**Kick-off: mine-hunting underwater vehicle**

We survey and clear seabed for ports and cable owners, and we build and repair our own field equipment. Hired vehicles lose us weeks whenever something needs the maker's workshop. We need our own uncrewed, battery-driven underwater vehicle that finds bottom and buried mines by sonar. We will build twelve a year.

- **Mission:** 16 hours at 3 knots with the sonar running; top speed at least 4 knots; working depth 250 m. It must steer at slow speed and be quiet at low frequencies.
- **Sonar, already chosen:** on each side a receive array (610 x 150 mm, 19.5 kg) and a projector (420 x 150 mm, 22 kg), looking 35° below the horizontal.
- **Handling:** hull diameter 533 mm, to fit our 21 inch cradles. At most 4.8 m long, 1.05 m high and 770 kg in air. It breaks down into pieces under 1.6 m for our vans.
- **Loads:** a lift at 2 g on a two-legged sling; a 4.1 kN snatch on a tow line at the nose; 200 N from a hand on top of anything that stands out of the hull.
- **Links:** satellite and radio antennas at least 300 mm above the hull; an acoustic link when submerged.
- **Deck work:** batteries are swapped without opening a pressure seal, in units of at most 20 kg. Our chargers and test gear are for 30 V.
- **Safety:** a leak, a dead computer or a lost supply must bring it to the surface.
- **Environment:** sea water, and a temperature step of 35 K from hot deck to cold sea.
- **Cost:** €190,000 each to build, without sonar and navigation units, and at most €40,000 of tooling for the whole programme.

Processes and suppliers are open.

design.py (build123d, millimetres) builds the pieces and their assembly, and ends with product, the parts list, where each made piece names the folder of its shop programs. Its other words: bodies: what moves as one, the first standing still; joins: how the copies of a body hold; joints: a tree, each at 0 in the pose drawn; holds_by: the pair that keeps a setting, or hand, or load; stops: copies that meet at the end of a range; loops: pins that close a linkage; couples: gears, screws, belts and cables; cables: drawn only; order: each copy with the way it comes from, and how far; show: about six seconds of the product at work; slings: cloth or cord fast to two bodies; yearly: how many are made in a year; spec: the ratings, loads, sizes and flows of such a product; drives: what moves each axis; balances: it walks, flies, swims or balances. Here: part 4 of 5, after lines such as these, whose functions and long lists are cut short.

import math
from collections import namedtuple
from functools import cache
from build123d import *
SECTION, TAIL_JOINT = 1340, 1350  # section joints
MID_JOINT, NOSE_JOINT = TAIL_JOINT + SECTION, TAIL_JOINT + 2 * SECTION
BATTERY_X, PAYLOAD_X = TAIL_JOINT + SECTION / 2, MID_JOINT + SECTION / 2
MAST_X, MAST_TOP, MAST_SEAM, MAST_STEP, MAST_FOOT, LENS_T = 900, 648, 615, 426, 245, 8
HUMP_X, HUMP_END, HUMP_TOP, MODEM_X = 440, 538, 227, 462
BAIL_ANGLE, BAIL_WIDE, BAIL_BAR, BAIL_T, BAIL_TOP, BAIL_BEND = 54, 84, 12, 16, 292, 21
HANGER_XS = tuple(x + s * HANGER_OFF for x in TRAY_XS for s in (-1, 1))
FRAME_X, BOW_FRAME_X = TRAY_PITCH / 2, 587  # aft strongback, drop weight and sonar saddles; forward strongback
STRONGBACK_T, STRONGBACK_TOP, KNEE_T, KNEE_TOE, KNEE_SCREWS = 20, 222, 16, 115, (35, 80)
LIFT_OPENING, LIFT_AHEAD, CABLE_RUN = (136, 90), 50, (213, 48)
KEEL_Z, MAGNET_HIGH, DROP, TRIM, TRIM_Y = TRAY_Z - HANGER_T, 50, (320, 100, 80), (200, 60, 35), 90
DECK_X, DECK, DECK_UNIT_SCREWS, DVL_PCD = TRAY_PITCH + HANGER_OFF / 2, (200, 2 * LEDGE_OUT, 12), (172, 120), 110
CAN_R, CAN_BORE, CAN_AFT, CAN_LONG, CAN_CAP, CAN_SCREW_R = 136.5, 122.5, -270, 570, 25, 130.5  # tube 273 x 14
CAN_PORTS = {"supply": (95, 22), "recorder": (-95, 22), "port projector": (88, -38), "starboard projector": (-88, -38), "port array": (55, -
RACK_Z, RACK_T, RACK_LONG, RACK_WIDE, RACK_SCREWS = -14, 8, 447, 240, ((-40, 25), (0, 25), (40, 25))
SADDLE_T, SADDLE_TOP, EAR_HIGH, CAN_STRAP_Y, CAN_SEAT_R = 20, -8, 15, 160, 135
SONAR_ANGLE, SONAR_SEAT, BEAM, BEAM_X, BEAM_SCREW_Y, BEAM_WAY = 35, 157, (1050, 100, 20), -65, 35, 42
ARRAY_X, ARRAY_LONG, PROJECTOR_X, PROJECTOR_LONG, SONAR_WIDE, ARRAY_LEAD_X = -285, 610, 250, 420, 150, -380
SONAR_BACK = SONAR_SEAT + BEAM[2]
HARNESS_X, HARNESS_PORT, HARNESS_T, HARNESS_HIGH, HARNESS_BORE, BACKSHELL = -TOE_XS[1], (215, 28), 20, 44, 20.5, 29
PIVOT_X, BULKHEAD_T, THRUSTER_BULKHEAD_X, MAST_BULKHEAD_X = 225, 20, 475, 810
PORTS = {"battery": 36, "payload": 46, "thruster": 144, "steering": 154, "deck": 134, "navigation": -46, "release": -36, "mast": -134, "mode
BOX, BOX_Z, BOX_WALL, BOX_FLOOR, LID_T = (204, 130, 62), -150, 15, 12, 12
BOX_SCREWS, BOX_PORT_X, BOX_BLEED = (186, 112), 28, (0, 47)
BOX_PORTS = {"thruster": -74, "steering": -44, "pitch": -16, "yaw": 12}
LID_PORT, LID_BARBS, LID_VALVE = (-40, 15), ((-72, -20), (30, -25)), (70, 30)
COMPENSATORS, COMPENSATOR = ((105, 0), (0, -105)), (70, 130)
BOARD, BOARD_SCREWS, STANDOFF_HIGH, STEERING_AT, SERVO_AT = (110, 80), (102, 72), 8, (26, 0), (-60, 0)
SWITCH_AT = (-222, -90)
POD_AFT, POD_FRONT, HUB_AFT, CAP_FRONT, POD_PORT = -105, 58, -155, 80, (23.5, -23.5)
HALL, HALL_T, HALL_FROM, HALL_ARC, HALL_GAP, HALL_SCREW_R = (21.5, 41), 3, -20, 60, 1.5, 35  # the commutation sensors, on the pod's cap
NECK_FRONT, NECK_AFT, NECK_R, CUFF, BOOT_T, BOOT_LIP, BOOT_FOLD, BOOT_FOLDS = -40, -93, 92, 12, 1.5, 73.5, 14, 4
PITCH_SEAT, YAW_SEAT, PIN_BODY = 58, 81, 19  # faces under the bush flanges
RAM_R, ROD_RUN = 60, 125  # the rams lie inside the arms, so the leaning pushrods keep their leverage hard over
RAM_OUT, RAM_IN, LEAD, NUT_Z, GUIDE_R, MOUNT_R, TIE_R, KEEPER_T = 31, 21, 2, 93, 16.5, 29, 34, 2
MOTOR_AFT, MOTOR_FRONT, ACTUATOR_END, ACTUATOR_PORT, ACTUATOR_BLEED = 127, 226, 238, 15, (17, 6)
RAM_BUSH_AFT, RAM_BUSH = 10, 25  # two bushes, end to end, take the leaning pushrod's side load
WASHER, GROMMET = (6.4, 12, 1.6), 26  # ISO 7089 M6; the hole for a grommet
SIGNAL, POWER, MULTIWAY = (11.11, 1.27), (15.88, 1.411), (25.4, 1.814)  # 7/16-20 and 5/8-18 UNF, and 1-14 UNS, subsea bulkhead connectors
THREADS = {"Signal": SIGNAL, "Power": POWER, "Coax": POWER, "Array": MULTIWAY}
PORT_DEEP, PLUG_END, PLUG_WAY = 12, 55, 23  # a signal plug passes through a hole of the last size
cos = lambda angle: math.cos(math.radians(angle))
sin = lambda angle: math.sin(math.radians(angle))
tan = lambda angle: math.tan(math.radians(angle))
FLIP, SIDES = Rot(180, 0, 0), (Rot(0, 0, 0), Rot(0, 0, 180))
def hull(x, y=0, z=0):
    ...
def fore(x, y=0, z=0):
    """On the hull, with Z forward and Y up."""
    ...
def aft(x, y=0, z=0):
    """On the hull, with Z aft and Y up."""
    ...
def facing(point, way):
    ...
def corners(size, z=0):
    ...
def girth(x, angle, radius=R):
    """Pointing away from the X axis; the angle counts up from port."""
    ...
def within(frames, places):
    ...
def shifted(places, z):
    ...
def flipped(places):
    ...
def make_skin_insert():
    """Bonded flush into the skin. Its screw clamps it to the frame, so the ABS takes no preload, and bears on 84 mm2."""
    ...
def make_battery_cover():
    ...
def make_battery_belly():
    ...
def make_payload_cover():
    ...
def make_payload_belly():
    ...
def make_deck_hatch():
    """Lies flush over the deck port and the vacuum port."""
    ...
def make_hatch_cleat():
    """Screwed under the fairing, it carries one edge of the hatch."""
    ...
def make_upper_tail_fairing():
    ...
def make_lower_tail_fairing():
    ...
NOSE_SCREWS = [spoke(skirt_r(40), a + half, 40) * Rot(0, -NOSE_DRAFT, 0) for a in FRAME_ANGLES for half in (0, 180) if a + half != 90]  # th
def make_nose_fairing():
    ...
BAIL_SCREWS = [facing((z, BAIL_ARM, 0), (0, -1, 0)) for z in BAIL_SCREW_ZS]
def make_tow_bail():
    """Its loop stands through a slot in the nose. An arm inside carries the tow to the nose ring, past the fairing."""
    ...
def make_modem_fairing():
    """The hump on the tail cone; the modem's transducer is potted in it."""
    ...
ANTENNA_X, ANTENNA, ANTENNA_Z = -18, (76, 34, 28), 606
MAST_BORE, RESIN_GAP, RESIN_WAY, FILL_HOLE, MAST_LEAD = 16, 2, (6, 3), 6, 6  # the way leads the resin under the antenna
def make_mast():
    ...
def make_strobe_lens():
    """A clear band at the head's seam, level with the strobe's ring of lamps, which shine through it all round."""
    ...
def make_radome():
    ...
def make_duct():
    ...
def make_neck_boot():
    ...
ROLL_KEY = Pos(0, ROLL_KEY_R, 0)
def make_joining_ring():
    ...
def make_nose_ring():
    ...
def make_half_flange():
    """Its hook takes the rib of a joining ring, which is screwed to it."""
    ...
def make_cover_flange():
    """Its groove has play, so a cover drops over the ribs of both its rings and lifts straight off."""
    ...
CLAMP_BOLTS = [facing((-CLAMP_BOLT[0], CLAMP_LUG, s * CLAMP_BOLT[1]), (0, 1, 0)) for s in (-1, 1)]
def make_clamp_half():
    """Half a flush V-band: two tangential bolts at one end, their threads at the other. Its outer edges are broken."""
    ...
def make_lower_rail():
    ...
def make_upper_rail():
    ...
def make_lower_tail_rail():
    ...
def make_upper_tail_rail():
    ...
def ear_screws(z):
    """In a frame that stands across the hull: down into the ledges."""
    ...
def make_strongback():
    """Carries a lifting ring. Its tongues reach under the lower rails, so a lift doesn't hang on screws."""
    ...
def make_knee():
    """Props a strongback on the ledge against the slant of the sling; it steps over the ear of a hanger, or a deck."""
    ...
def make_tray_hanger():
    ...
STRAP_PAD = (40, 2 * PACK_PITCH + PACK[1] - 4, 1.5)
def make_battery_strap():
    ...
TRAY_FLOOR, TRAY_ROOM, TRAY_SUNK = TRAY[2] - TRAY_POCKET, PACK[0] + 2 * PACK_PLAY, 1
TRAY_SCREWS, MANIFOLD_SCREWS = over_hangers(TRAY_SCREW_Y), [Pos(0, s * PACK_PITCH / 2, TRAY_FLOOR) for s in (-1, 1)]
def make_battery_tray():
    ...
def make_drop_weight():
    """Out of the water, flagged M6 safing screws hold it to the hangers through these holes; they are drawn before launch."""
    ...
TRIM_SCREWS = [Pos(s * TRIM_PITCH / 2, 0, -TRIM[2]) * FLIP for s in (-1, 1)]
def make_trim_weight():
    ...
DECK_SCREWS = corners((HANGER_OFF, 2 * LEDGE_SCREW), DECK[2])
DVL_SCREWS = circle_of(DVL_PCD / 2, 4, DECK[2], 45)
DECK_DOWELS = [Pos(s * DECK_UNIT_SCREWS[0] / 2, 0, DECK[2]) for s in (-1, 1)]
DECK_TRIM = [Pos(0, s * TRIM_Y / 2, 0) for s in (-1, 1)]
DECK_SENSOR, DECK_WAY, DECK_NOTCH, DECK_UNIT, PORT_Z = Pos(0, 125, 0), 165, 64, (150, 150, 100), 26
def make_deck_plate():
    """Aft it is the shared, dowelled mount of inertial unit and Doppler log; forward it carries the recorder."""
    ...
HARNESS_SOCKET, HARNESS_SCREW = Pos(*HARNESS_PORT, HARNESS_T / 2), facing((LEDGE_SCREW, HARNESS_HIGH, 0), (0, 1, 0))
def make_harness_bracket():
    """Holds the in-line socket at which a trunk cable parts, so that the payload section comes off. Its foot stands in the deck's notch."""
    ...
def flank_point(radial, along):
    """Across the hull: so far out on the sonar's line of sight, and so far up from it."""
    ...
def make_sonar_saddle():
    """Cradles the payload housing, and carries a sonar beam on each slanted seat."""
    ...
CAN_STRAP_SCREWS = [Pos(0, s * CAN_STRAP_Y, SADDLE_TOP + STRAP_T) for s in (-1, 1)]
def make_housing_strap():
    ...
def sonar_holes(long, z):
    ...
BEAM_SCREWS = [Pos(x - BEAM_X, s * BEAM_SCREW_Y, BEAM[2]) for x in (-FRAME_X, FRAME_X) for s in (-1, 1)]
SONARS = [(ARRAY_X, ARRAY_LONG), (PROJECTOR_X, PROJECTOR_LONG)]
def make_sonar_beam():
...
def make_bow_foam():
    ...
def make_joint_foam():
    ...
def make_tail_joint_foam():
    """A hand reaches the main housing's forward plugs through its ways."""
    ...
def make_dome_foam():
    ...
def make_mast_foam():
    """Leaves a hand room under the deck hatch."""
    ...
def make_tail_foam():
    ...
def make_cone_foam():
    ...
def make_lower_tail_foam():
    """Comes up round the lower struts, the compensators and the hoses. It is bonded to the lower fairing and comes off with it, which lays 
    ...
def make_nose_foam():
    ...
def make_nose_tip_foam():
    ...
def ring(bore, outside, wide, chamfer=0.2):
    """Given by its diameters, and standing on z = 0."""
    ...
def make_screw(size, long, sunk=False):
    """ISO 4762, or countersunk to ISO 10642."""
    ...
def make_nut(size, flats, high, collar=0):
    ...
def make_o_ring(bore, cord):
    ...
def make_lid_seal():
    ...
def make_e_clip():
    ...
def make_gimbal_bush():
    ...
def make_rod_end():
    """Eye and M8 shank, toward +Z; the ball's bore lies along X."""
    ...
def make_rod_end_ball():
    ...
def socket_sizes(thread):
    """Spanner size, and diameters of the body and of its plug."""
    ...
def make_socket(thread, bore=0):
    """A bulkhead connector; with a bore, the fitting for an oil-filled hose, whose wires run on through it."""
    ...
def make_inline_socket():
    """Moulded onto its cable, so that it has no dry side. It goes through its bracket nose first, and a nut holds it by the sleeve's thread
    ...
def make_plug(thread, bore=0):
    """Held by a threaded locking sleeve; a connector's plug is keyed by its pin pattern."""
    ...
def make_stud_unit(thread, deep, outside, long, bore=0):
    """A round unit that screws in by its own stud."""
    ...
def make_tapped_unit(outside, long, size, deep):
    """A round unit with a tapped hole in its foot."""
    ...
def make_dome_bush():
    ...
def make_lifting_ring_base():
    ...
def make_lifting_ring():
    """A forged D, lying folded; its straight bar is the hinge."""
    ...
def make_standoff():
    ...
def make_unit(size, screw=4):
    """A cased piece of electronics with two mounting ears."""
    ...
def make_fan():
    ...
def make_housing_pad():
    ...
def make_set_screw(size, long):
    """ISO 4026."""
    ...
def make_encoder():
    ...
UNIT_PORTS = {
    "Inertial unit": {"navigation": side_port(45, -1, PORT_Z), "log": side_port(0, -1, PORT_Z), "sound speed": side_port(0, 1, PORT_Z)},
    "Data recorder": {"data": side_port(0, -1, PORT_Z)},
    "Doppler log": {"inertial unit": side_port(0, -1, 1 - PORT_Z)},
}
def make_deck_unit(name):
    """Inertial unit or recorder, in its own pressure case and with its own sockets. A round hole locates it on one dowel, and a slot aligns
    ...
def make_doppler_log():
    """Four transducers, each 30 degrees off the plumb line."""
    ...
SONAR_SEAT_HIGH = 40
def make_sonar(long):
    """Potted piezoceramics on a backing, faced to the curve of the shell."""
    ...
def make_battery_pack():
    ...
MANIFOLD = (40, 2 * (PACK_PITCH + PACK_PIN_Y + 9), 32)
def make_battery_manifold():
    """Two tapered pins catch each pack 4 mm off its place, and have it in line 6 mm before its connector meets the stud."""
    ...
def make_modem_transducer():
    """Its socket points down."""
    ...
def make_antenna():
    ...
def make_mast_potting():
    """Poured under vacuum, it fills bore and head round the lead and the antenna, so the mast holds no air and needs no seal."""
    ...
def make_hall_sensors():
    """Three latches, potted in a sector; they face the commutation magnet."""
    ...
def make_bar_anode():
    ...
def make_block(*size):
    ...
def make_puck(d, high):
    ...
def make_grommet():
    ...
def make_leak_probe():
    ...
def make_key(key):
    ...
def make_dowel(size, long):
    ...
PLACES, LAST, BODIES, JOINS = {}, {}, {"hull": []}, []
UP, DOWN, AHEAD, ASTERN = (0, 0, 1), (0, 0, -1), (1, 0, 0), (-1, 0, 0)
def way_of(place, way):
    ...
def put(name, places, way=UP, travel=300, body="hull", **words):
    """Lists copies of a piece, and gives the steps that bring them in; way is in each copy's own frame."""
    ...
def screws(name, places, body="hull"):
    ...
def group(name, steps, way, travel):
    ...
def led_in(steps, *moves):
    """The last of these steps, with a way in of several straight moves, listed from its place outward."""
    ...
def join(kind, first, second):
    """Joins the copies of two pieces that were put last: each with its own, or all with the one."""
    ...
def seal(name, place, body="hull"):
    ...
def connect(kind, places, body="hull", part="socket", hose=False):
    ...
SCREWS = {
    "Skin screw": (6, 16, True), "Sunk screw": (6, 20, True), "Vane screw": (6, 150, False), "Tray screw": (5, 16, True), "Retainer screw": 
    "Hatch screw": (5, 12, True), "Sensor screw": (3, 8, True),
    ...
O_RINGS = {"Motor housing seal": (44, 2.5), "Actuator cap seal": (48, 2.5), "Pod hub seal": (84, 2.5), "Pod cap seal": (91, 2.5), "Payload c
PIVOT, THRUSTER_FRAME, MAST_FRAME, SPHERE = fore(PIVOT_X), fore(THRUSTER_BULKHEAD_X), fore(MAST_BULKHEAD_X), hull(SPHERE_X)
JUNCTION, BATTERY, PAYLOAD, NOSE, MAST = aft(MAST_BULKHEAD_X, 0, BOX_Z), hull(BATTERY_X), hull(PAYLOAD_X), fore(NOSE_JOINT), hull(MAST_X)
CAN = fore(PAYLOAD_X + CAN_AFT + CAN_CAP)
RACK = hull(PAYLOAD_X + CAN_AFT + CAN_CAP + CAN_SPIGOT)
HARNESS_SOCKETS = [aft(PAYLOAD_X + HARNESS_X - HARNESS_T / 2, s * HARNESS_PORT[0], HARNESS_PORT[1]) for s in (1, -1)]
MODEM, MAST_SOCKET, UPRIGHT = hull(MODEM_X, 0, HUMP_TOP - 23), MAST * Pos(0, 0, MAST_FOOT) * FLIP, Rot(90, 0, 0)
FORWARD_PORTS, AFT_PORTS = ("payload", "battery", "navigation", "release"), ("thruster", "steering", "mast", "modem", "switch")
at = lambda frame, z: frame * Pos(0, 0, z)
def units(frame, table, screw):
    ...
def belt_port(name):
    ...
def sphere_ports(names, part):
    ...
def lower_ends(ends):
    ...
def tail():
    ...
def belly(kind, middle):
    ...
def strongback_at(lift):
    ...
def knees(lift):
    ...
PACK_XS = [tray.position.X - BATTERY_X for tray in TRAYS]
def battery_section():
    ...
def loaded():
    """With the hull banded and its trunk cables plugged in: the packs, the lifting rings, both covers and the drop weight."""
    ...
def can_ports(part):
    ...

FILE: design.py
def payload_housing():
    caps, fan, bearer = [CAN, at(CAN, CAN_LONG) * FLIP], RACK * Pos(FAN_X, 0, RACK_TOP), at(CAN, CAN_SPIGOT + RACK_LONG)
    rack = [
        *put("Payload connector cap", CAN), *seal("Payload cap seal", at(CAN, 8)), *can_ports("socket"),
        *put("Leak probe", CAN * Pos(*CAN_PROBE, CAN_SPIGOT), UP, 20), *join("glue", "Leak probe", "Payload connector cap"),
        *put("Payload rack", RACK, AHEAD, 20), *screws("Hanger screw", [RACK * facing((RACK_T, y, z), AHEAD) for y, z in RACK_SCREWS]),
        *units(RACK, RACK_UNITS, "Rack screw"), *put("Fan", fan, UP, 120), *screws("Fan screw", within([fan], corners(FAN_SCREWS, FAN[2]))),
        *put("Rack bearer", bearer, UP, 20), *screws("Bearer screw", within([bearer], BEARER_SCREWS)),
    ]
    end = put("Payload end cap", caps[1]) + seal("Payload cap seal", at(caps[1], 8)) + units(caps[1], {"Sonar processor": (PROCESSOR, Pos(0, 0, CAN_SPIGOT))}, "Rack screw")
    end += [step for name, place in {**CAN_VALVES, "Small anode": (0, 0)}.items() for step in put(name, caps[1] * Pos(*place, -CAN_CAP) * FLIP, UP, 20)]
    return put("Payload tube", CAN) + group("rack", rack, ASTERN, 580) + group("end cap", end, AHEAD, 110) + screws("Payload cap screw", within(caps, flipped(shifted(CAN_SCREWS, -CAN_CAP)))) + can_ports("plug")


def deck(place, unit):
    return [
        *put("Deck dowel", within([place], shifted(DECK_DOWELS, -8)), UP, 30), *join("press", "Deck dowel", "Deck plate"),
        *put(unit, at(place, DECK[2]), UP, 30), *screws("Short screw", within([place], corners(DECK_UNIT_SCREWS, DECK[2] + 8))),
    ]


DECKS = {name: PAYLOAD * Pos(side * DECK_X, 0, 0) for name, side in (("Inertial unit", -1), ("Doppler log", -1), ("Data recorder", 1))}
PROJECTOR_LEAD_X, FLANK_FOAM_XS = 62, (-275.5, -130.5, -6.5, 130.5, 275.5)


def unit_plugs(unit):
    return connect("Signal", within([DECKS[unit]], UNIT_PORTS[unit].values()), part="plug")


def payload_section():
    rear, front = DECKS["Inertial unit"], DECKS["Data recorder"]
    saddles, straps = [fore(PAYLOAD_X + s * FRAME_X - SADDLE_T / 2) for s in (-1, 1)], [PAYLOAD * Pos(s * FRAME_X, 0, 0) for s in (-1, 1)]
    flanks = [PAYLOAD * girth(0, a, SONAR_SEAT) for a in (-SONAR_ANGLE, 180 + SONAR_ANGLE)]
    beams, trims, brackets = within(flanks, [Pos(BEAM_X, 0, 0)]), within([front], DECK_TRIM), [way(PAYLOAD_X + HARNESS_X) for way in (fore, aft)]
    recorder = put("Deck plate", front) + put("Trim weight", trims, DOWN, 20) + screws("Trim screw", within(trims, TRIM_SCREWS)) + put("Anode", front * DECK_SENSOR * FLIP, UP, 20) + deck(front, "Data recorder") + unit_plugs("Data recorder")
    steps = [
        *put("Sonar saddle", saddles[0]), *put("Lower rail", within([PAYLOAD], SIDES), (0, 1, 0), 40), *put("Sonar saddle", saddles[1], (0, 1, 0)),
        *screws("Ring screw", within(saddles, ear_screws(SADDLE_T / 2))),
        *group("recorder", recorder, UP, 330), *screws("Deck screw", within([front], DECK_SCREWS)),
        *put("Strongback", strongback_at("forward ring"), DOWN, 50), *knees("forward ring"), *lower_ends([fore(MID_JOINT), aft(NOSE_JOINT)]),
        *put("Sonar beam", beams, UP, 140), *screws("Beam screw", within(beams, BEAM_SCREWS)),
    ]
    for name, (x, long) in zip(("Receive array", "Projector"), SONARS):
        places = within(flanks, [Pos(x, 0, BEAM[2])])
        steps += put(name, places, UP, 140) + screws("Sonar screw", within(places, sonar_holes(long, SONAR_SEAT_HIGH)))
    steps += group("payload housing", payload_housing(), UP, 420) + put("Housing pad", saddles, (0, 1, 0))
    steps += put("Housing strap", straps) + join("glue", "Housing pad", "Housing strap") + screws("Strap screw", within(straps, CAN_STRAP_SCREWS))
    steps += put("Flank foam", [way(PAYLOAD_X + x) for x in FLANK_FOAM_XS for way in (fore, aft)], (0, 1, 0)) + join("glue", "Flank foam", "Sonar beam")
    navigation = put("Deck plate", rear) + put("Doppler log", rear, DOWN, 20) + screws("Sunk screw", within([rear], DVL_SCREWS)) + put("Sound speed sensor", rear * DECK_SENSOR * FLIP, UP, 20) + deck(rear, "Inertial unit")
    navigation += unit_plugs("Inertial unit") + unit_plugs("Doppler log")
    harness = []
    for k, (bracket, socket) in enumerate(zip(brackets, HARNESS_SOCKETS), 1):
        harness += group(f"harness bracket {k}", put("Harness bracket", bracket) + put("Inline socket", socket, DOWN, 55) + put("Socket nut", socket, UP, 35), UP, 300)
    pitch, past = BILGE_FOAM + 1, FRAME_X + SADDLE_T / 2 + 1
    bilge = [fore(PAYLOAD_X + x) * SIDES[1] for x in (-past - BILGE_FOAM, -1.5 * pitch, -0.5 * pitch, 0.5 * pitch, past, past + pitch)]
    return steps + [
        *group("navigation", navigation, UP, 530), *screws("Deck screw", within([rear], DECK_SCREWS)),
        *harness, *screws("Bracket screw", within(brackets, [HARNESS_SCREW])),
        *put("Bilge foam", bilge, (0, 1, 0), 180), *put("Bow foam", fore(PAYLOAD_X + BOW_FRAME_X - STRONGBACK_T / 2 - 1 - BOW_FOAM) * SIDES[1], (0, 1, 0), 270),
        *belly("Payload", PAYLOAD), *join("glue", "Bilge foam", "Payload belly"), *join("glue", "Bow foam", "Payload belly"),
    ]


def nose():
    bail = hull(NOSE_JOINT) * UPRIGHT
    core = put("Nose ring", NOSE) + put("Nose foam", NOSE, UP, 20) + put("Nose tip foam", NOSE, UP, 20) + join("glue", "Nose foam", "Nose ring") + join("glue", "Nose tip foam", "Nose foam")
    return [
        *put("Nose fairing", NOSE), *put("Tow bail", bail, (-cos(BAIL_ANGLE), -sin(BAIL_ANGLE), 0), 60),
        *group("nose core", core, way_of(NOSE, DOWN), 290), *screws("Skin screw", within([NOSE], NOSE_SCREWS)), *screws("Bail screw", within([bail], BAIL_SCREWS)),
    ]


def keyed(x, foam, ring):
    """What a section's end gets before the next section is brought up."""
    steps = put("Roll key", at(fore(x) * ROLL_KEY, -10), UP, 30) + put(foam, fore(x), UP, 130)
    JOINS.extend([[LAST["Roll key"][0], ring, "glue"], [LAST[foam][0], ring, "glue"]])
    return steps


def trunk_plugs():
    """The main housing's forward plugs are brought in from the empty battery section, through the ways in the joint's foam."""
    return [step for name in FORWARD_PORTS for step in led_in(sphere_ports([name], "plug"), way_of(belt_port(name), (0, 0, 18)), (0, 0, 30), (230, 0, 0), (0, 0, 300))]


def banded(x):
    halves = within([fore(x)], SIDES)
    return put("Clamp half", halves, (0, 1, 0)) + screws("Clamp bolt", within(halves, CLAMP_BOLTS))


ORDER = [
    *tail(), *keyed(TAIL_JOINT, "Tail joint foam", "Joining ring-1"),
    *group("battery section", battery_section(), AHEAD, 80), *banded(TAIL_JOINT), *trunk_plugs(), *keyed(MID_JOINT, "Joint foam", "Joining ring-3"),
    *group("payload section", payload_section(), AHEAD, 80), *banded(MID_JOINT), *connect("Power", HARNESS_SOCKETS, part="plug"), *keyed(NOSE_JOINT, "Joint foam", "Joining ring-5"),
    *group("nose", nose(), AHEAD, 80), *banded(NOSE_JOINT), *loaded(),
]
JOINS += [[foam, fairing, "glue"] for fairing, foams in {"Upper tail fairing-1": ("Mast foam-1", "Dome foam-1"), "Lower tail fairing-1": ("Dome foam-2", "Dome foam-3")}.items() for foam in foams]
JOINS += [[foam, f"Tail strut-{k}", "rests"] for foam in ("Tail foam-1", "Cone foam-1") for k in (1, 2)]  # the fairing shuts them in, and they lift off to reach the actuators
JOINS += [["Cone foam-2", f"Tail strut-{k}", "glue"] for k in (3, 4)]


def copies(name, piece):
    return [place * piece for place in PLACES[name]]


def screw_copies(name):
    return copies(name, make_screw(*SCREWS[name]))


if __name__ == "__main__":
    assembly = Compound(children=[
        *copies("Nose fairing", make_nose_fairing()),  # Nose fairing
        *copies("Upper tail fairing", make_upper_tail_fairing()),  # Upper tail fairing
        *copies("Lower tail fairing", make_lower_tail_fairing()),  # Lower tail fairing
        *copies("Battery cover", make_battery_cover()),  # Battery cover
        *copies("Battery belly", make_battery_belly()),  # Battery belly
        *copies("Payload cover", make_payload_cover()),  # Payload cover
        *copies("Payload belly", make_payload_belly()),  # Payload belly
        *copies("Modem fairing", make_modem_fairing()),  # Modem fairing
        *copies("Mast", make_mast()),  # Mast
        *copies("Radome", make_radome()),  # Radome
        *copies("Stator vane", make_stator_vane()),  # Stator vane
        *copies("Propeller", make_propeller()),  # Propeller
        *copies("Duct", make_duct()),  # Duct
        *copies("Neck boot", make_neck_boot()),  # Neck boot
        *copies("Clamp half", make_clamp_half()),  # Clamp half
        *copies("Tow bail", make_tow_bail()),  # Tow bail
        *copies("Drop weight", make_drop_weight()),  # Drop weight
        *copies("Trim weight", make_trim_weight()),  # Trim weight
        *copies("Battery tray", make_battery_tray()),  # Battery tray
        *copies("Junction box", make_junction_box()),  # Junction box
        *copies("Ram nut", make_ram_nut()),  # Ram nut
        *copies("Safety board", make_safety_board()),  # Safety board
        *copies("Steering board", make_steering_board()),  # Steering board
        *copies("Payload rack", make_payload_rack()),  # Payload rack
        *copies("Rack bearer", make_rack_bearer()),  # Rack bearer
        *copies("Main chassis", make_main_chassis()),  # Main chassis
        *copies("Pod hub", make_pod_hub()),  # Pod hub
        *copies("Deck foam", make_deck_foam()),  # Deck foam
        *copies("Deck well foam", make_deck_well_foam()),  # Deck well foam
        *copies("Keel foam", make_keel_foam()),  # Keel foam
        *copies("Keel side foam", make_keel_side_foam()),  # Keel side foam
        *copies("Payload foam", make_payload_foam()),  # Payload foam
        *copies("Payload well foam", make_payload_well_foam()),  # Payload well foam
        *copies("Flank foam", make_flank_foam()),  # Flank foam
        *copies("Bilge foam", make_bilge_foam()),  # Bilge foam
        *copies("Bow foam", make_bow_foam()),  # Bow foam
        *copies("Joint foam", make_joint_foam()),  # Joint foam
        *copies("Tail joint foam", make_tail_joint_foam()),  # Tail joint foam
        *copies("Dome foam", make_dome_foam()),  # Dome foam
        *copies("Mast foam", make_mast_foam()),  # Mast foam
        *copies("Tail foam", make_tail_foam()),  # Tail foam
        *copies("Lower tail foam", make_lower_tail_foam()),  # Lower tail foam
        *copies("Cone foam", make_cone_foam()),  # Cone foam
        *copies("Nose foam", make_nose_foam()),  # Nose foam
        *copies("Nose tip foam", make_nose_tip_foam()),  # Nose tip foam
        *copies("Joining ring", make_joining_ring()),  # Joining ring
        *copies("Nose ring", make_nose_ring()),  # Nose ring
        *copies("Half flange", make_half_flange()),  # Half flange
        *copies("Cover flange", make_cover_flange()),  # Cover flange
        *copies("Lower rail", make_lower_rail()),  # Lower rail
        *copies("Upper rail", make_upper_rail()),  # Upper rail
        *copies("Lower tail rail", make_lower_tail_rail()),  # Lower tail rail
        *copies("Upper tail rail", make_upper_tail_rail()),  # Upper tail rail
        *copies("Payload tube", make_payload_tube()),  # Payload tube
        *copies("Payload connector cap", make_payload_connector_cap()),  # Payload connector cap
        *copies("Payload end cap", make_payload_end_cap()),  # Payload end cap
        *copies("Housing belt", make_housing_belt()),  # Housing belt
        *copies("Mast bulkhead", make_mast_bulkhead()),  # Mast bulkhead
        *copies("Thruster bulkhead", make_thruster_bulkhead()),  # Thruster bulkhead
        *copies("Gimbal post", make_gimbal_post()),  # Gimbal post
        *copies("Stop post", make_stop_post()),  # Stop post
        *copies("Tail strut", make_tail_strut()),  # Tail strut
        *copies("Mast bracket", make_mast_bracket()),  # Mast bracket
        *copies("Junction lid", make_junction_lid()),  # Junction lid
        *copies("Gimbal housing", make_gimbal_housing()),  # Gimbal housing
        *copies("Gimbal ring", make_gimbal_ring()),  # Gimbal ring
        *copies("Pod tube", make_pod_tube()),  # Pod tube
        *copies("Pod cap", make_pod_cap()),  # Pod cap
        *copies("Thrust retainer", make_thrust_retainer()),  # Thrust retainer
        *copies("Ram housing", make_ram_housing()),  # Ram housing
        *copies("Motor housing", make_motor_housing()),  # Motor housing
        *copies("Actuator cap", make_actuator_cap()),  # Actuator cap
        *copies("Strongback", make_strongback()),  # Strongback
        *copies("Knee", make_knee()),  # Knee
        *copies("Harness bracket", make_harness_bracket()),  # Harness bracket
        *copies("Deck plate", make_deck_plate()),  # Deck plate
        *copies("Sonar saddle", make_sonar_saddle()),  # Sonar saddle
        *copies("Sonar beam", make_sonar_beam()),  # Sonar beam
        *copies("Tray hanger", make_tray_hanger()),  # Tray hanger
        *copies("Battery strap", make_battery_strap()),  # Battery strap
        *copies("Housing strap", make_housing_strap()),  # Housing strap
        *copies("Housing dome", make_housing_dome()),  # Housing dome
        *copies("Dome flange", make_dome_flange()),  # Dome flange
        *copies("Seal keeper", make_seal_keeper()),  # Seal keeper
        *copies("Gimbal pin", make_gimbal_pin()),  # Gimbal pin
        *copies("Propeller shaft", make_propeller_shaft()),  # Propeller shaft
        *copies("Drive hub", make_drive_hub()),  # Drive hub
        *copies("Stop disc", make_stop_disc()),  # Stop disc
        *copies("Ram", make_ram()),  # Ram
        *copies("Lead screw", make_lead_screw()),  # Lead screw
        *copies("Rotor sleeve", make_rotor_sleeve()),  # Rotor sleeve
        *copies("Fork", make_fork()),  # Fork
        *copies("Clevis pin", make_clevis_pin()),  # Clevis pin
        *copies("Pushrod", make_pushrod()),  # Pushrod
        *copies("Skin insert", make_skin_insert()),  # Skin insert
        *copies("Deck hatch", make_deck_hatch()),  # Deck hatch
        *copies("Hatch cleat", make_hatch_cleat()),  # Hatch cleat
        *copies("Strobe lens", make_strobe_lens()),  # Strobe lens
        *copies("Mast potting", make_mast_potting()),  # Mast potting
        *copies("Inline socket", make_inline_socket()),  # Inline socket
        *copies("Socket nut", make_nut(20, 26, 6)),  # Socket nut
        *copies("Bar anode", make_bar_anode()),  # Bar anode
        *copies("Standoff", make_standoff()),  # Standoff
        *copies("Servo drive", make_unit(SERVO, 3)),  # Servo drive
        *copies("Power socket", make_socket(POWER)),  # Power socket
        *copies("Signal socket", make_socket(SIGNAL)),  # Signal socket
        *copies("Coax socket", make_socket(POWER)),  # Coax socket
        *copies("Mast socket", make_socket(POWER)),  # Mast socket
        *copies("Array socket", make_socket(MULTIWAY)),  # Array socket
        *copies("Power hose fitting", make_socket(POWER, 10)),  # Power hose fitting
        *copies("Signal hose fitting", make_socket(SIGNAL, 6.5)),  # Signal hose fitting
        *copies("Power hose end", make_plug(POWER, 10)),  # Power hose end
        *copies("Signal hose end", make_plug(SIGNAL, 6.5)),  # Signal hose end
        *copies("Fill valve", make_stud_unit(8, 8, 14, 24)),  # Fill valve
        *copies("Bleed screw", make_stud_unit(5, 6, 9, 6)),  # Bleed screw
        *copies("Post stud", make_set_screw(8, 25)),  # Post stud
        *copies("Fork dowel", make_dowel(4, 12)),  # Fork dowel
        *copies("Housing pad", make_housing_pad()),  # Housing pad
        *copies("Fan", make_fan()),  # Fan
        *copies("Lid seal", make_lid_seal()),  # Lid seal
        *copies("Hose barb", make_stud_unit(8, 8, 12, 18, 4)),  # Hose barb
        *copies("Magnetic switch", make_stud_unit(8, 12, 20, 35)),  # Magnetic switch
        *copies("Anode", make_stud_unit(8, 10, 50, 25)),  # Anode
        *copies("Small anode", make_stud_unit(6, 8, 32, 20)),  # Small anode
        *copies("Pod hub seal", make_o_ring(*O_RINGS["Pod hub seal"])),  # Pod hub seal
        *copies("Thrust bearing inner ring", ring(25, 36, 15)),  # Thrust bearing inner ring
        *copies("Thrust bearing outer ring", ring(36.1, 52, 15)),  # Thrust bearing outer ring
        *copies("Bearing nut", ring(25, 38, 7, 0.5)),  # Bearing nut
        *copies("Shaft seal", ring(21.9, 40.25, 7)),  # Shaft seal
        *copies("Thruster rotor", ring(36, 58.6, ROTOR_FRONT - ROTOR_AFT)),  # Thruster rotor
        *copies("Pilot bearing inner ring", ring(20, 27, 12)),  # Pilot bearing inner ring
        *copies("Pilot bearing outer ring", ring(27.1, 42, 12)),  # Pilot bearing outer ring
        *copies("Thruster stator", ring(60, 2 * STATOR_R - 0.04, STATOR_FRONT - STATOR_AFT)),  # Thruster stator
        *copies("Hall sensors", make_hall_sensors()),  # Hall sensors
        *copies("Commutation magnet", ring(25.06, 56, CAP_AFT - HALL_T - HALL_GAP - ROTOR_FRONT)),  # Commutation magnet
        *copies("Pod cap seal", make_o_ring(*O_RINGS["Pod cap seal"])),  # Pod cap seal
        *copies("Gimbal bush", make_gimbal_bush()),  # Gimbal bush
        *copies("Boot clip", ring(2 * (NECK_R + BOOT_T), 2 * (NECK_R + BOOT_T) + 1.6, 9)),  # Boot clip
        *copies("Ram bush", ring(20.04, 23.06, RAM_BUSH)),  # Ram bush
        *copies("Rod seal", ring(18.6, 30.25, 7)),  # Rod seal
        *copies("Guide rod", make_dowel(6, GUIDE_LONG)),  # Guide rod
        *copies("Motor housing seal", make_o_ring(*O_RINGS["Motor housing seal"])),  # Motor housing seal
        *copies("Screw bearing inner ring", ring(10, 16, 8)),  # Screw bearing inner ring
        *copies("Screw bearing outer ring", ring(16.1, 26, 8)),  # Screw bearing outer ring
        *copies("Screw key", make_key(SCREW_KEY)),  # Screw key
        *copies("Steering rotor", ring(20, 29.6, MAGNETS_LONG)),  # Steering rotor
        *copies("Sleeve nut", make_nut(10, 16, 5)),  # Sleeve nut
        *copies("Encoder magnet", make_puck(6, 2.5)),  # Encoder magnet
        *copies("Steering stator", ring(30.6, 2 * MOTOR_BORE - 0.04, COIL_LONG)),  # Steering stator
        *copies("Actuator cap seal", make_o_ring(*O_RINGS["Actuator cap seal"])),  # Actuator cap seal
        *copies("Encoder", make_encoder()),  # Encoder
        *copies("Rod end", make_rod_end()),  # Rod end
        *copies("Rod end ball", make_rod_end_ball()),  # Rod end ball
        *copies("Jam nut", make_nut(8, 13, 4)),  # Jam nut
        *copies("Clevis clip", make_e_clip()),  # Clevis clip
        *copies("Power plug", make_plug(POWER)),  # Power plug
        *copies("Signal plug", make_plug(SIGNAL)),  # Signal plug
        *copies("Coax plug", make_plug(POWER)),  # Coax plug
        *copies("Array plug", make_plug(MULTIWAY)),  # Array plug
        *copies("Blanking plug", make_plug(SIGNAL)),  # Blanking plug
        *copies("Compensator", make_tapped_unit(*COMPENSATOR, 8, 18)),  # Compensator
        *copies("Bus switch", make_unit(CHASSIS_UNITS["Bus switch"][0])),  # Bus switch
        *copies("Vehicle computer", make_unit(CHASSIS_UNITS["Vehicle computer"][0])),  # Vehicle computer
        *copies("Radio", make_unit(CHASSIS_UNITS["Radio"][0])),  # Radio
        *copies("Converter", make_unit(CHASSIS_UNITS["Converter"][0])),  # Converter
        *copies("Network switch", make_unit(CHASSIS_UNITS["Network switch"][0])),  # Network switch
        *copies("Emergency battery", make_unit(CHASSIS_UNITS["Emergency battery"][0])),  # Emergency battery
        *copies("Depth sensor", make_stud_unit(SIGNAL[0], PORT_DEEP, 20, 24)),  # Depth sensor
        *copies("Vacuum plug", make_stud_unit(SIGNAL[0], PORT_DEEP, 18, 12)),  # Vacuum plug
        *copies("Relief valve", make_stud_unit(SIGNAL[0], PORT_DEEP, 18, 22)),  # Relief valve
        *copies("Dome bush", make_dome_bush()),  # Dome bush
        *copies("Dome seal", make_o_ring(*O_RINGS["Dome seal"])),  # Dome seal
        *copies("Leak probe", make_leak_probe()),  # Leak probe
        *copies("Modem transducer", make_modem_transducer()),  # Modem transducer
        *copies("Antenna", make_antenna()),  # Antenna
        *copies("Propeller key", make_key(SHAFT_KEY)),  # Propeller key
        *copies("Propeller washer", ring(13, 30, 6)),  # Propeller washer
        *copies("Washer", ring(*WASHER)),  # Washer
        *copies("Grommet", make_grommet()),  # Grommet
        *copies("Strap pad", make_block(*STRAP_PAD)),  # Strap pad
        *copies("Propeller nut", make_nut(12, 18, 10.8, 3.6)),  # Propeller nut
        *copies("Roll key", make_dowel(6, 20)),  # Roll key
        *copies("Release magnet", make_tapped_unit(63, MAGNET_HIGH, 6, 14)),  # Release magnet
        *copies("Battery manifold", make_battery_manifold()),  # Battery manifold
        *copies("Battery pack", make_battery_pack()),  # Battery pack
        *copies("Receive array", make_sonar(ARRAY_LONG)),  # Receive array
        *copies("Projector", make_sonar(PROJECTOR_LONG)),  # Projector
        *copies("Payload cap seal", make_o_ring(*O_RINGS["Payload cap seal"])),  # Payload cap seal
        *copies("Sonar amplifier", make_unit(RACK_UNITS["Sonar amplifier"][0])),  # Sonar amplifier
        *copies("Sonar processor", make_unit(PROCESSOR)),  # Sonar processor
        *copies("Sonar receiver", make_unit(RACK_UNITS["Sonar receiver"][0])),  # Sonar receiver

        *copies("Payload converter", make_unit(RACK_UNITS["Payload converter"][0])),  # Payload converter
        *copies("Doppler log", make_doppler_log()),  # Doppler log
        *copies("Sound speed sensor", make_stud_unit(8, 10, 30, 60)),  # Sound speed sensor
        *copies("Deck dowel", make_dowel(6, 14)),  # Deck dowel
        *copies("Inertial unit", make_deck_unit("Inertial unit")),  # Inertial unit
        *copies("Data recorder", make_deck_unit("Data recorder")),  # Data recorder
        *copies("Lifting ring base", make_lifting_ring_base()),  # Lifting ring base
        *copies("Lifting ring", make_lifting_ring()),  # Lifting ring
        *screw_copies("Skin screw"),  # Skin screw
        *screw_copies("Sunk screw"),  # Sunk screw
        *screw_copies("Vane screw"),  # Vane screw
        *screw_copies("Retainer screw"),  # Retainer screw
        *screw_copies("Rail screw"),  # Rail screw
        *screw_copies("Frame screw"),  # Frame screw
        *screw_copies("Sonar screw"),  # Sonar screw
        *screw_copies("Trim screw"),  # Trim screw
        *screw_copies("Strap screw"),  # Strap screw
        *screw_copies("Short screw"),  # Short screw
        *screw_copies("Hanger screw"),  # Hanger screw
        *screw_copies("Deck screw"),  # Deck screw
        *screw_copies("Ring screw"),  # Ring screw
        *screw_copies("Clamp bolt"),  # Clamp bolt
        *screw_copies("Box screw"),  # Box screw
        *screw_copies("Closing screw"),  # Closing screw
        *screw_copies("Propeller screw"),  # Propeller screw
        *screw_copies("Dome screw"),  # Dome screw
        *screw_copies("Pod cap screw"),  # Pod cap screw
        *screw_copies("Payload cap screw"),  # Payload cap screw
        *screw_copies("Hub screw"),  # Hub screw
        *screw_copies("Tie screw"),  # Tie screw
        *screw_copies("Unit screw"),  # Unit screw
        *screw_copies("Lid screw"),  # Lid screw
        *screw_copies("Board screw"),  # Board screw
        *screw_copies("Tray screw"),  # Tray screw
        *screw_copies("Chassis screw"),  # Chassis screw
        *screw_copies("Encoder screw"),  # Encoder screw
        *screw_copies("Servo screw"),  # Servo screw
        *screw_copies("Bearer screw"),  # Bearer screw
        *screw_copies("Beam screw"),  # Beam screw
        *screw_copies("Bail screw"),  # Bail screw
        *screw_copies("Lift screw"),  # Lift screw
        *screw_copies("Bracket screw"),  # Bracket screw
        *screw_copies("Rack screw"),  # Rack screw
        *screw_copies("Fan screw"),  # Fan screw
        *screw_copies("Hatch screw"),  # Hatch screw
        *screw_copies("Sensor screw"),  # Sensor screw
    ])


# ================================================================ what is made, and what is bought
ALUMINIUM, STAINLESS = ("aluminium 6061-T6", "aluminium"), ("stainless steel 316", "stainless steel")
HULL_PAINT, DARK_PAINT = "#3a4c66 paint", "#22383b paint"
MADE = {
    ("ABS", HULL_PAINT): ["Nose fairing", "Upper tail fairing", "Lower tail fairing", "Battery cover", "Battery belly", "Payload cover", "Payload belly", "Deck hatch"],
    ("aluminium 6061-T6", HULL_PAINT): ["Skin insert"],
    ("acrylic", "clear"): ["Strobe lens"],
    ("PA12", HULL_PAINT): ["Modem fairing"],
    ("PA12", DARK_PAINT): ["Mast", "Radome", "Stator vane", "Propeller"],
    ("PVC", DARK_PAINT): ["Duct"],
    ("rubber CR", "black rubber"): ["Neck boot"],
    ("stainless steel 316", HULL_PAINT): ["Clamp half", "Tow bail", "Tray hanger", "Battery strap"],
    ("mild steel S235", HULL_PAINT): ["Drop weight", "Trim weight"],
    ("acetal (POM)", "black plastic"): ["Battery tray", "Junction box", "Rack bearer"],
    ("phosphor bronze", "bronze"): ["Ram nut"],
    ("FR4", "green plastic"): ["Safety board", "Steering board"],
    ("aluminium 5052-H32", "aluminium"): ["Payload rack", "Main chassis", "Hatch cleat"],
    ("aluminium 6061-T6", "#2b3335 paint"): ["Pod hub"],
    ("foam", "#e6c94a plastic"): [
        "Deck foam", "Deck well foam", "Keel foam", "Keel side foam", "Payload foam", "Payload well foam", "Flank foam", "Bilge foam", "Bow foam",
        "Joint foam", "Tail joint foam", "Dome foam", "Mast foam", "Tail foam", "Lower tail foam", "Cone foam", "Nose foam", "Nose tip foam",
    ],
    ALUMINIUM: [
        "Joining ring", "Nose ring", "Half flange", "Cover flange", "Lower rail", "Upper rail", "Lower tail rail", "Upper tail rail", "Strongback", "Knee", "Harness bracket", "Sonar saddle", "Sonar beam",
        "Payload tube", "Payload connector cap", "Payload end cap", "Housing belt", "Mast bulkhead", "Thruster bulkhead", "Gimbal post", "Stop post", "Tail strut", "Mast bracket", "Junction lid",
        "Gimbal housing", "Gimbal ring", "Pod tube", "Pod cap", "Thrust retainer", "Ram housing", "Motor housing", "Actuator cap",
    ],
    STAINLESS: ["Deck plate", "Housing strap", "Housing dome", "Dome flange", "Seal keeper", "Gimbal pin", "Propeller shaft", "Drive hub", "Stop disc", "Ram", "Lead screw", "Rotor sleeve", "Fork", "Clevis pin", "Pushrod"],
}


def thread(male, d, pitch, z0, z1, place=Location()):
    return {"male": male, "d": d, "pitch": pitch, "from": tuple(at(place, z0).position), "to": tuple(at(place, z1).position)}


def bought(name, grams, finish="black plastic", *threads, **words):
    return {"bought": name, "grams": grams, "finish": finish, **({"threads": list(threads)} if threads else {}), **words}


def standard(name):
    return {"bought": name, "finish": "stainless steel", "material": "stainless steel 316"}


def both_rings(piece, name, inner, outer):
    return {f"{piece} inner ring": bought(name, inner, "steel"), f"{piece} outer ring": bought(name, outer, "steel")}


def sleeve(size, male, place=Location()):
    """The thread of a connector's locking sleeve."""
    return thread(male, socket_sizes(size)[1], 1, 12, 28, place)


def connector(kind, rating, grams, hose=False):
    """The bodies are of hard-anodised aluminium, like the walls that they seal on."""
    size = THREADS[kind]
    fixed, free = (thread(True, *size, 0, -PORT_DEEP), sleeve(size, True)), sleeve(size, False)
    parts = {
        f"{kind} socket": bought(f"subsea bulkhead connector, anodised aluminium, with face O-ring, {rating}", grams, "aluminium", *fixed),
        f"{kind} plug": bought(f"subsea cable plug with locking sleeve, {rating}", grams, "black plastic", free),
    }
    if hose:
        parts[f"{kind} hose fitting"] = bought(f"oil-through bulkhead fitting, anodised aluminium, with face O-ring, {rating}", round(0.7 * grams), "aluminium", *fixed)
        parts[f"{kind} hose end"] = bought(f"end of an oil-filled cable hose, with locking sleeve, {rating}", grams, "black plastic", free)
    return parts


def own_sockets(unit, z=0):
    return [sleeve(SIGNAL, True, Pos(0, 0, z) * port) for port in UNIT_PORTS[unit].values()]


STEERING_MOTOR, THRUSTER_MOTOR = "frameless brushless motor 52 x 45, 30 V 75 W, 1.45 N m at 3.3 A, 2 at 4.5 A", "frameless brushless motor 95 x 110, 30 V 750 W, 18 N m in oil, peak 22"
LIFTING_RING = "bolt-on folding lifting ring with friction spring, forged duplex stainless, working load 2 t"
RUBBER = dict(material="rubber NBR")
BOUGHT = {
    **{name: standard(f"ISO{10642 if sunk else 4762} M{size}x{long}") for name, (size, long, sunk) in SCREWS.items()},
    **{name: {"bought": f"ORING {bore}x{cord}", **RUBBER} for name, (bore, cord) in O_RINGS.items()},
    "Jam nut": standard("ISO4035 M8"), "Sleeve nut": standard("ISO4035 M10x1"),
    "Propeller nut": standard("ISO7040 M12"), "Washer": standard("ISO7089 M6"), "Clevis clip": standard("DIN6799 6"),
    "Guide rod": standard(f"ISO2338 6x{GUIDE_LONG}"), "Roll key": standard("ISO2338 6x20"), "Deck dowel": standard("ISO2338 6x14"), "Fork dowel": standard("ISO2338 4x12"), "Post stud": standard("ISO4026 M8x25"),
    "Propeller washer": bought("heavy washer DIN 7349 M12, A4", 27, "stainless steel", material="stainless steel 316"),
    "Grommet": bought("grommet for a 26 mm hole in 5 mm plate", 2, "black rubber", **RUBBER),
    # Both pads are drawn as their straps squeeze them, to 1.5.
    "Strap pad": bought("self-adhesive open-cell rubber strip 40 x 2", 20, "black rubber", **RUBBER), "Housing pad": bought("self-adhesive open-cell rubber strip 20 x 2", 10, "black rubber", **RUBBER),
    "Encoder magnet": {"bought": "MAGNET 6x2.5"},
    "Propeller key": bought("parallel key DIN 6885 A 5x5x32, A4", 6, "stainless steel"), "Screw key": bought("parallel key DIN 6885 A 3x3x16, A4", 1, "stainless steel"),
    "Bearing nut": bought("bearing locknut KM5", 25, "steel", thread(False, 25, 1.5, 0, 7)),
    "Standoff": bought("hexagon spacer M3 x 8, male and female", 2, "brass", thread(True, 3, 0.5, 0, -6), thread(False, 3, 0.5, 2, STANDOFF_HIGH)),
    **both_rings("Thrust bearing", "angular contact ball bearing 7205 B, 25 x 52 x 15", 45, 85), **both_rings("Screw bearing", "angular contact ball bearing 7000, 10 x 26 x 8", 6, 13),
    "Pilot bearing inner ring": {"bought": "BEARING 6004"}, "Pilot bearing outer ring": {"bought": "BEARING 6004"},
    "Gimbal bush": bought("polymer flanged plain bearing 12 x 14 x 7", 1, "#d8c98a plastic", material="acetal (POM)"), "Ram bush": bought("polymer plain bearing 20 x 23 x 25", 4, "#d8c98a plastic", material="acetal (POM)"),
    "Shaft seal": bought("rotary lip seal 22 x 40 x 7, stainless spring", 12, "black rubber", **RUBBER), "Rod seal": bought("rod seal with wiper 20 x 30 x 7", 4, "black rubber", **RUBBER),
    "Lid seal": bought("O-ring 175 x 2.5, laid in its groove", 3, "black rubber", **RUBBER),
    "Boot clip": bought("stepless ear clip 188 x 9, stainless", 35, "blackened steel"),
    "Rod end": bought("high-misalignment rod end M8, stainless", 30, "stainless steel", thread(True, 8, 1.25, 15, 42)), "Rod end ball": bought("high-misalignment rod end M8, stainless", 20, "stainless steel"),
    "Steering stator": bought(STEERING_MOTOR, 430, "copper"), "Steering rotor": bought(STEERING_MOTOR, 125, "steel"),
    "Thruster stator": bought(THRUSTER_MOTOR, 3500, "copper"), "Thruster rotor": bought(THRUSTER_MOTOR, 1400, "steel"),
    "Hall sensors": bought("Hall commutation sensor module, potted, 5 V", 4, "green plastic"), "Commutation magnet": bought("commutation magnet ring 25 x 56 x 9.5, bonded NdFeB, with the motor's poles on its face", 110, "blackened steel"),
    "Encoder": bought("multi-turn absolute magnetic encoder module, 3.3 V", 5, "green plastic"),
    "Servo drive": bought("pressure-tolerant servo drive, 60 V 50 A", 110),
    **connector("Signal", "7/16-20, up to 12 ways, 5 A a pin", 25, hose=True), **connector("Power", "5/8-18, 60 A with signal pins", 55, hose=True),
    **connector("Coax", "5/8-18, two 50 ohm coaxial contacts and two pins", 55), **connector("Array", "1-14, 37 ways", 130),
    "Mast socket": bought("subsea socket with a plain 16 mm shank for potting, two 50 ohm coaxial contacts and two pins", 55, "aluminium", sleeve(POWER, True)),
    "Inline socket": bought("subsea in-line socket, overmoulded on its cable, with panel shoulder, 60 A with signal pins", 70, "black plastic", thread(True, socket_sizes(POWER)[1], 1, 0, 28)),
    "Socket nut": bought("panel nut M20x1, anodised aluminium", 5, "aluminium", thread(False, socket_sizes(POWER)[1], 1, 0, 6)),
    "Blanking plug": bought("subsea blanking plug with locking sleeve, for a 7/16-20 connector", 25, "black plastic", sleeve(SIGNAL, False)),
    "Dome bush": bought("flanged insulating bush for M5, 7 x 9.5, glass epoxy", 1, "#b9c7a0 plastic"),
    "Bleed screw": bought("bleed screw M5 with bonded seal", 4, "stainless steel", thread(True, 5, 0.8, 0, -6)),
    "Relief valve": bought("subsea pressure relief valve, anodised aluminium, 7/16-20, opens outward at 35 kPa", 20, "aluminium", thread(True, *SIGNAL, 0, -PORT_DEEP)),
    "Lifting ring base": bought(LIFTING_RING, 300, "stainless steel"), "Lifting ring": bought(LIFTING_RING, 340, "stainless steel"),
    "Hose barb": bought("hose barb M8x1 for 6 mm hose, with seal", 10, "stainless steel", thread(True, 8, 1, 0, -8)),
    "Fill valve": bought("oil fill and bleed valve M8x1, with seal", 20, "stainless steel", thread(True, 8, 1, 0, -8)),
    "Compensator": bought("spring-loaded oil compensator 0.27 l, 35 kPa", 850, "black plastic", thread(False, 8, 1.25, 0, 18)),
    "Depth sensor": bought("digital pressure transducer 40 bar, RS-485, 0.01 % of full scale, resolves 2 mm of water, 5 V, 7/16-20", 70, "stainless steel", thread(True, *SIGNAL, 0, -PORT_DEEP)),
    "Vacuum plug": bought("vacuum test port with sealed cap, anodised aluminium, 7/16-20", 14, "aluminium", thread(True, *SIGNAL, 0, -PORT_DEEP)),
    "Magnetic switch": bought("subsea latching magnetic switch, 30 V 0.5 A", 40, "red plastic", thread(True, 8, 1.25, 0, -12)),
    "Sound speed sensor": bought("sound velocity sensor, 12 V", 250, "stainless steel", thread(True, 8, 1.25, 0, -10)),
    "Anode": bought("zinc anode 50 x 25 with M8 stud", 350, "zinc", thread(True, 8, 1.25, 0, -10)),
    "Small anode": bought("zinc anode 32 x 20 with M6 stud", 115, "zinc", thread(True, 6, 1, 0, -8)),
    "Bar anode": bought("zinc bar anode 60 x 16 x 20, for one M6 screw", 128, "zinc"),
    "Release magnet": bought("subsea pot magnet 63 x 50 with release coil, holds 1000 N, lets go at 12 V 0.5 A", 1000, "stainless steel", thread(False, 6, 1, 0, 14)),
    "Battery pack": bought("pressure-tolerant lithium polymer battery 30 V 1.5 kWh, potted in its case, with fuse, protection, balancing and thermistors", 14300, "#30343a plastic"),
    "Battery manifold": bought("potted blind-mate battery manifold with guide pins, 3 ways, 60 A", 1200, "black plastic", *(thread(False, 6, 1, -TRAY_FLOOR, -TRAY_FLOOR - 14, place) for place in MANIFOLD_SCREWS)),
    "Receive array": bought("synthetic aperture sonar receive array, 24 elements", 19500, "#4a3526 plastic"), "Projector": bought("low-frequency broadband sonar projector", 22000, "#7a2f22 plastic"),
    "Doppler log": bought("Doppler velocity log 300 kHz, 30 V 10 W", 10500, "#1f7f86 plastic", *(thread(False, 6, 1, -DECK[2], -DECK[2] - 14, place) for place in DVL_SCREWS), *own_sockets("Doppler log")),
    "Inertial unit": bought("fibre-optic inertial navigation unit in subsea case, 30 V 20 W", 5500, "#8a8f96 paint", *own_sockets("Inertial unit", -DECK[2])),
    "Data recorder": bought("removable solid-state data module in subsea case, 12 V 15 W", 4800, "#c8641e paint", *own_sockets("Data recorder", -DECK[2])),
    "Sonar amplifier": bought("sonar power amplifier with matching transformers, 30 V 150 W mean", 8500, "aluminium"), "Sonar receiver": bought("48-channel sonar receiver, 12 V 30 W", 3600, "aluminium"),
    "Sonar processor": bought("conduction-cooled sonar processor, 12 V 60 W", 3000, "aluminium"), "Payload converter": bought("DC converter 30 V to 12 V 150 W, filtered", 750, "aluminium"),
    "Fan": bought("fan 80 x 80 x 25, 12 V 4 W, 100 m3/h", 110),
    "Bus switch": bought("DC contactor unit 60 A with branch fuses and ground fault monitor", 650), "Vehicle computer": bought("PC/104 vehicle computer, 12 V 15 W", 800, "aluminium"),
    "Radio": bought("satellite, GPS, Wi-Fi and acoustic modem stack, 12 V 10 W", 300, "aluminium"), "Converter": bought("DC converter 30 V to 12 V 100 W, on while its remote input is held low", 450, "aluminium"),
    "Network switch": bought("Ethernet switch, 8 ports, 12 V 4 W", 180, "aluminium"), "Emergency battery": bought("NiMH battery 12 V 4 Ah with fuse, and a charger that stops when it is full", 650, "#2d5aa0 plastic"),
    "Leak probe": bought("leak probe, two electrodes under a sponge", 2, "white plastic"),
    "Mast potting": bought("clear polyurethane potting resin for subsea use, 90 ml", 90, "clear"),
    "Antenna": bought("pressure-tolerant GPS, Iridium and Wi-Fi antenna with a ring of strobe LEDs, for potting", 120, "white plastic"), "Modem transducer": bought("acoustic modem transducer, 25 kHz, with socket", 80, "black plastic", sleeve(SIGNAL, True, FLIP)),
}
PLANNED = {  # threads between made pieces
    "Gimbal pin": [thread(True, 16, 1.5, -3, -PIN_BODY)],
    "Gimbal ring": [thread(False, 16, 1.5, PIN_SEAT, 9, pin) for pin in PITCH_PINS],
    "Gimbal housing": [thread(False, 16, 1.5, PIN_SEAT, 5, pin) for pin in YAW_PINS],
    "Ram": [thread(False, 16, 1.5, NUT_Z, NUT_Z - 16)],
    "Ram nut": [thread(True, 16, 1.5, NUT_Z - 3, NUT_Z - 14), thread(False, 10, LEAD, NUT_Z - 14, NUT_Z + 8)],
    "Lead screw": [thread(True, 10, LEAD, LEAD_SCREW[0][1], CHAMBER_FRONT - 4)],
}


# ================================================================ harness
def point(frame, *xyz):
    return (frame * Pos(*xyz)).position


def lead(d, frame, *points, body="hull", finish="black rubber"):
    """A cable along straight runs, bent at four diameters where there is room."""
    p = [q if isinstance(q, Vector) else point(frame, *q) for q in points]
    ways = [(b - a).normalized() for a, b in zip(p, p[1:])]
    wanted = [0, *(4 * d * tan(u.get_angle(v) / 2) for u, v in zip(ways, ways[1:])), 0]
    share = [min(1, 0.98 * (b - a).length / (m + n + 1e-9)) for a, b, m, n in zip(p, p[1:], wanted, wanted[1:])]
    through = [(p[0], ways[0])]
    for k in range(1, len(p) - 1):
        cut = wanted[k] * min(share[k - 1], share[k])
        through += [(p[k] - ways[k - 1] * cut, ways[k - 1]), (p[k] + ways[k] * cut, ways[k])]
    return {"d": d, "finish": finish, "through": [[body, tuple(q), tuple(way)] for q, way in [*through, (p[-1], ways[-1])]]}


def plug(port, beyond):
    """The end of a plug on the main housing, and a point so far out from it."""
    return [point(belt_port(port), 0, 0, PLUG_END + z) for z in (0, beyond)]


def terminal(frame, plugs, name):
    return tuple(point(frame, *plugs[name], STANDOFF_HIGH + 1.6))


def top_of(unit, x=0, y=0):
    size, place = CHASSIS_UNITS[unit]
    return tuple(point(place, x, y, size[2]))


def inboard(d, port, end, high=100, k=0):
    """From a socket's wires up and over to a unit's terminals; k counts the further leads of one socket."""
    c, s, r, z = cos(PORTS[port]), sin(PORTS[port]), 158 - 7 * k, 1.5 - 3.2 * k
    return lead(d, SPHERE, ((PORT_FLAT - PORT_DEEP) * c, (PORT_FLAT - PORT_DEEP) * s, z), (r * c, r * s, z), (r * c, r * s, high), (*end[:2], high), end, finish="red plastic")


def over(d, frame, a, b, high):
    return lead(d, frame, a, (*a[:2], high), (*b[:2], high), b, finish="red plastic")


def through_chassis(d, above, below, x, y=0, high=92):
    way = (CHASSIS_WAY[0] + x, CHASSIS_WAY[1] + y)
    return lead(d, SPHERE, above, (*above[:2], high), (*way, high), (*way, -85), (*below[:2], -85), below, finish="red plastic")


def to_processor(d, z, *start):
    """Ends in a service loop, so that the end cap comes off with the processor on it."""
    side, face = math.copysign(1, start[-1][1]), CAN_LONG - 2 * CAN_SPIGOT - PROCESSOR[2]
    loop = [(418, start[-1][1], z), (418, -side * 60, z), (440, -side * 60, z), (440, side * 50, z), (face, side * 50, z)]
    return lead(d, RACK, *start, *loop, finish="red plastic")


def outboard_cables():
    h, run, keel = hull(0), CABLE_RUN, (KEEL_WAY[0], -143)
    box_x, box_top = MAST_BULKHEAD_X - BOX_PORT_X - 8, BOX_Z + BOX_SEAT + PLUG_END
    box = lambda name, z=box_top: (box_x, -BOX_PORTS[name], z)
    can = lambda name, back=0: (CAN_AFT - PLUG_END - back, *CAN_PORTS[name])
    lid = at(JUNCTION, BOX[2] + LID_T)
    actuator_x, oil_x = THRUSTER_BULKHEAD_X + ACTUATOR_END + PLUG_END, THRUSTER_BULKHEAD_X + BULKHEAD_T + COMPENSATOR[1]
    unit = lambda name, port, beyond=0: point(DECKS[name] * UNIT_PORTS[name][port], 0, 0, PLUG_END + beyond)
    way, mast_plug, hose_r = DECK_WAY - DECK_UNIT[1] / 2 - PLUG_END, MAST_FOOT - PLUG_END, RAM_R + ACTUATOR_PORT
    magnets = [BATTERY_X + x for x in HANGER_XS[3:5]]
    pod_hose = lead(14, h, (540, 30, -24), (640, 50, -10), (625, -LID_PORT[0], BOX_Z + LID_PORT[1]), point(lid, *LID_PORT, PLUG_END), finish="#c9a23a plastic")  # its bow gives the pod slack
    pod_hose["through"].insert(0, ["pod", tuple(point(PIVOT, *POD_PORT, CAP_FRONT + PLUG_END)), AHEAD])
    cables = [
        lead(14, h, *plug("battery", 19), (1362, 170, 0), (1362, *keel), (BATTERY_X + PACK_XS[0] - MANIFOLD[0] / 2, *keel)),
        *(lead(14, BATTERY, (a + MANIFOLD[0] / 2, *keel), (b - MANIFOLD[0] / 2, *keel)) for a, b in zip(PACK_XS, PACK_XS[1:])),
        lead(6, h, *plug("release", 14), (1340, -169, 0), (1340, -KEEL_WAY[0], -168), (2075, -KEEL_WAY[0], -168), (2075, 0, -160), (magnets[0] - 31.5, 0, -160)),
        lead(6, h, (magnets[0] + 31.5, 0, -160), (magnets[1] - 31.5, 0, -160)),
        *(lead(d, h, *plug(port, 21), (1320, side * run[0], 0), (1410, side * run[0], run[1]), (MID_JOINT + 20, side * run[0], run[1]), point(socket, 0, 0, PLUG_END + 40), point(socket, 0, 0, PLUG_END))
          for d, port, side, socket in zip((12, 8), ("payload", "navigation"), (1, -1), HARNESS_SOCKETS)),
        lead(12, PAYLOAD, point(HARNESS_SOCKETS[0], 0, 0, -HARNESS_T - BACKSHELL), (-378, HARNESS_PORT[0], 24), (-378, *CAN_PORTS["supply"]), can("supply")),
        lead(8, PAYLOAD, point(HARNESS_SOCKETS[1], 0, 0, -HARNESS_T - BACKSHELL), (-376, -HARNESS_PORT[0], HARNESS_PORT[1]), (-376, -160, PORT_Z), unit("Inertial unit", "navigation", 30), unit("Inertial unit", "navigation")),
        lead(6, h, unit("Inertial unit", "log"), unit("Inertial unit", "log", way), unit("Doppler log", "inertial unit", way), unit("Doppler log", "inertial unit")),
        lead(5, DECKS["Inertial unit"], unit("Inertial unit", "sound speed"), unit("Inertial unit", "sound speed", way), (0, DECK_WAY, -30), (0, DECK_SENSOR.position.Y + 15, -30)),
        lead(8, PAYLOAD, can("recorder"), can("recorder", 36), (-361, -205, 10), (-361, -225, 60), (-250, -run[0], run[1]), (380, -run[0], run[1]), (425, -run[0], PORT_Z), (DECK_X, -run[0], PORT_Z), unit("Data recorder", "data")),
        lead(14, h, box("thruster"), box("thruster", 18), (760, 160, 10), *reversed(plug("thruster", 26))),
        lead(8, h, box("steering"), box("steering", 40), (box_x, 120, 40), *reversed(plug("steering", 20))),
        lead(8, h, (actuator_x, 0, hose_r), (797, 0, hose_r), (797, -BOX_PORTS["pitch"], 22), box("pitch", -4), box("pitch"), finish="#c9a23a plastic"),
        lead(8, h, (actuator_x, -hose_r, 0), (MAST_BULKHEAD_X, -hose_r, 0), box("yaw", 0), box("yaw"), finish="#c9a23a plastic"),
        pod_hose,
        *(lead(6, h, (oil_x, *tank), (oil_x + 35, *tank), point(lid, *barb, 70), point(lid, *barb, 18), finish="#c9a23a plastic") for tank, barb in zip(COMPENSATORS, LID_BARBS)),
        lead(6, h, point(MODEM, 0, 0, -PLUG_END), (MODEM_X, *MODEM_WAY), (370, -30, 118), (370, 30, 118), (430, 30, 118), (465, *MODEM_WAY), (560, *MODEM_WAY), (700, -38, 160), (745, -40, 28), (770, -168, 28), *reversed(plug("modem", 14))),
        lead(5, h, (MAST_BULKHEAD_X - 35, *SWITCH_AT), (752, *SWITCH_AT), (752, -128, -12), *reversed(plug("switch", 10))),
        lead(6, h, *plug("mast", 28), (846, -205, 100), (846, -120, 120), (846, 120, 120), (846, 120, 175), (846, 0, mast_plug - 24), (MAST_X, 0, mast_plug - 24), (MAST_X, 0, mast_plug)),
        lead(MAST_LEAD, MAST, (0, 0, MAST_FOOT + PORT_DEEP), (0, 0, ANTENNA_Z)),
    ]
    for side, name in ((1, "port"), (-1, "starboard")):
        seat = lambda x, radial, along=0: (x, side * flank_point(radial, along)[0], flank_point(radial, along)[1])
        cables += [
            lead(14, PAYLOAD, seat(ARRAY_LEAD_X, SONAR_BACK), seat(ARRAY_LEAD_X, SONAR_SEAT), can(name + " array", CAN_AFT - PLUG_END - ARRAY_LEAD_X), can(name + " array")),
            lead(8, PAYLOAD, seat(PROJECTOR_LEAD_X, 185, SONAR_WIDE / 2), seat(PROJECTOR_LEAD_X, 185, 100), (PROJECTOR_LEAD_X, side * 205, 66), (-310, side * 205, 66), (-350, side * 200, 66), (-350, side * 200, -8), can(name + " projector", 34), can(name + " projector")),
        ]
    return cables
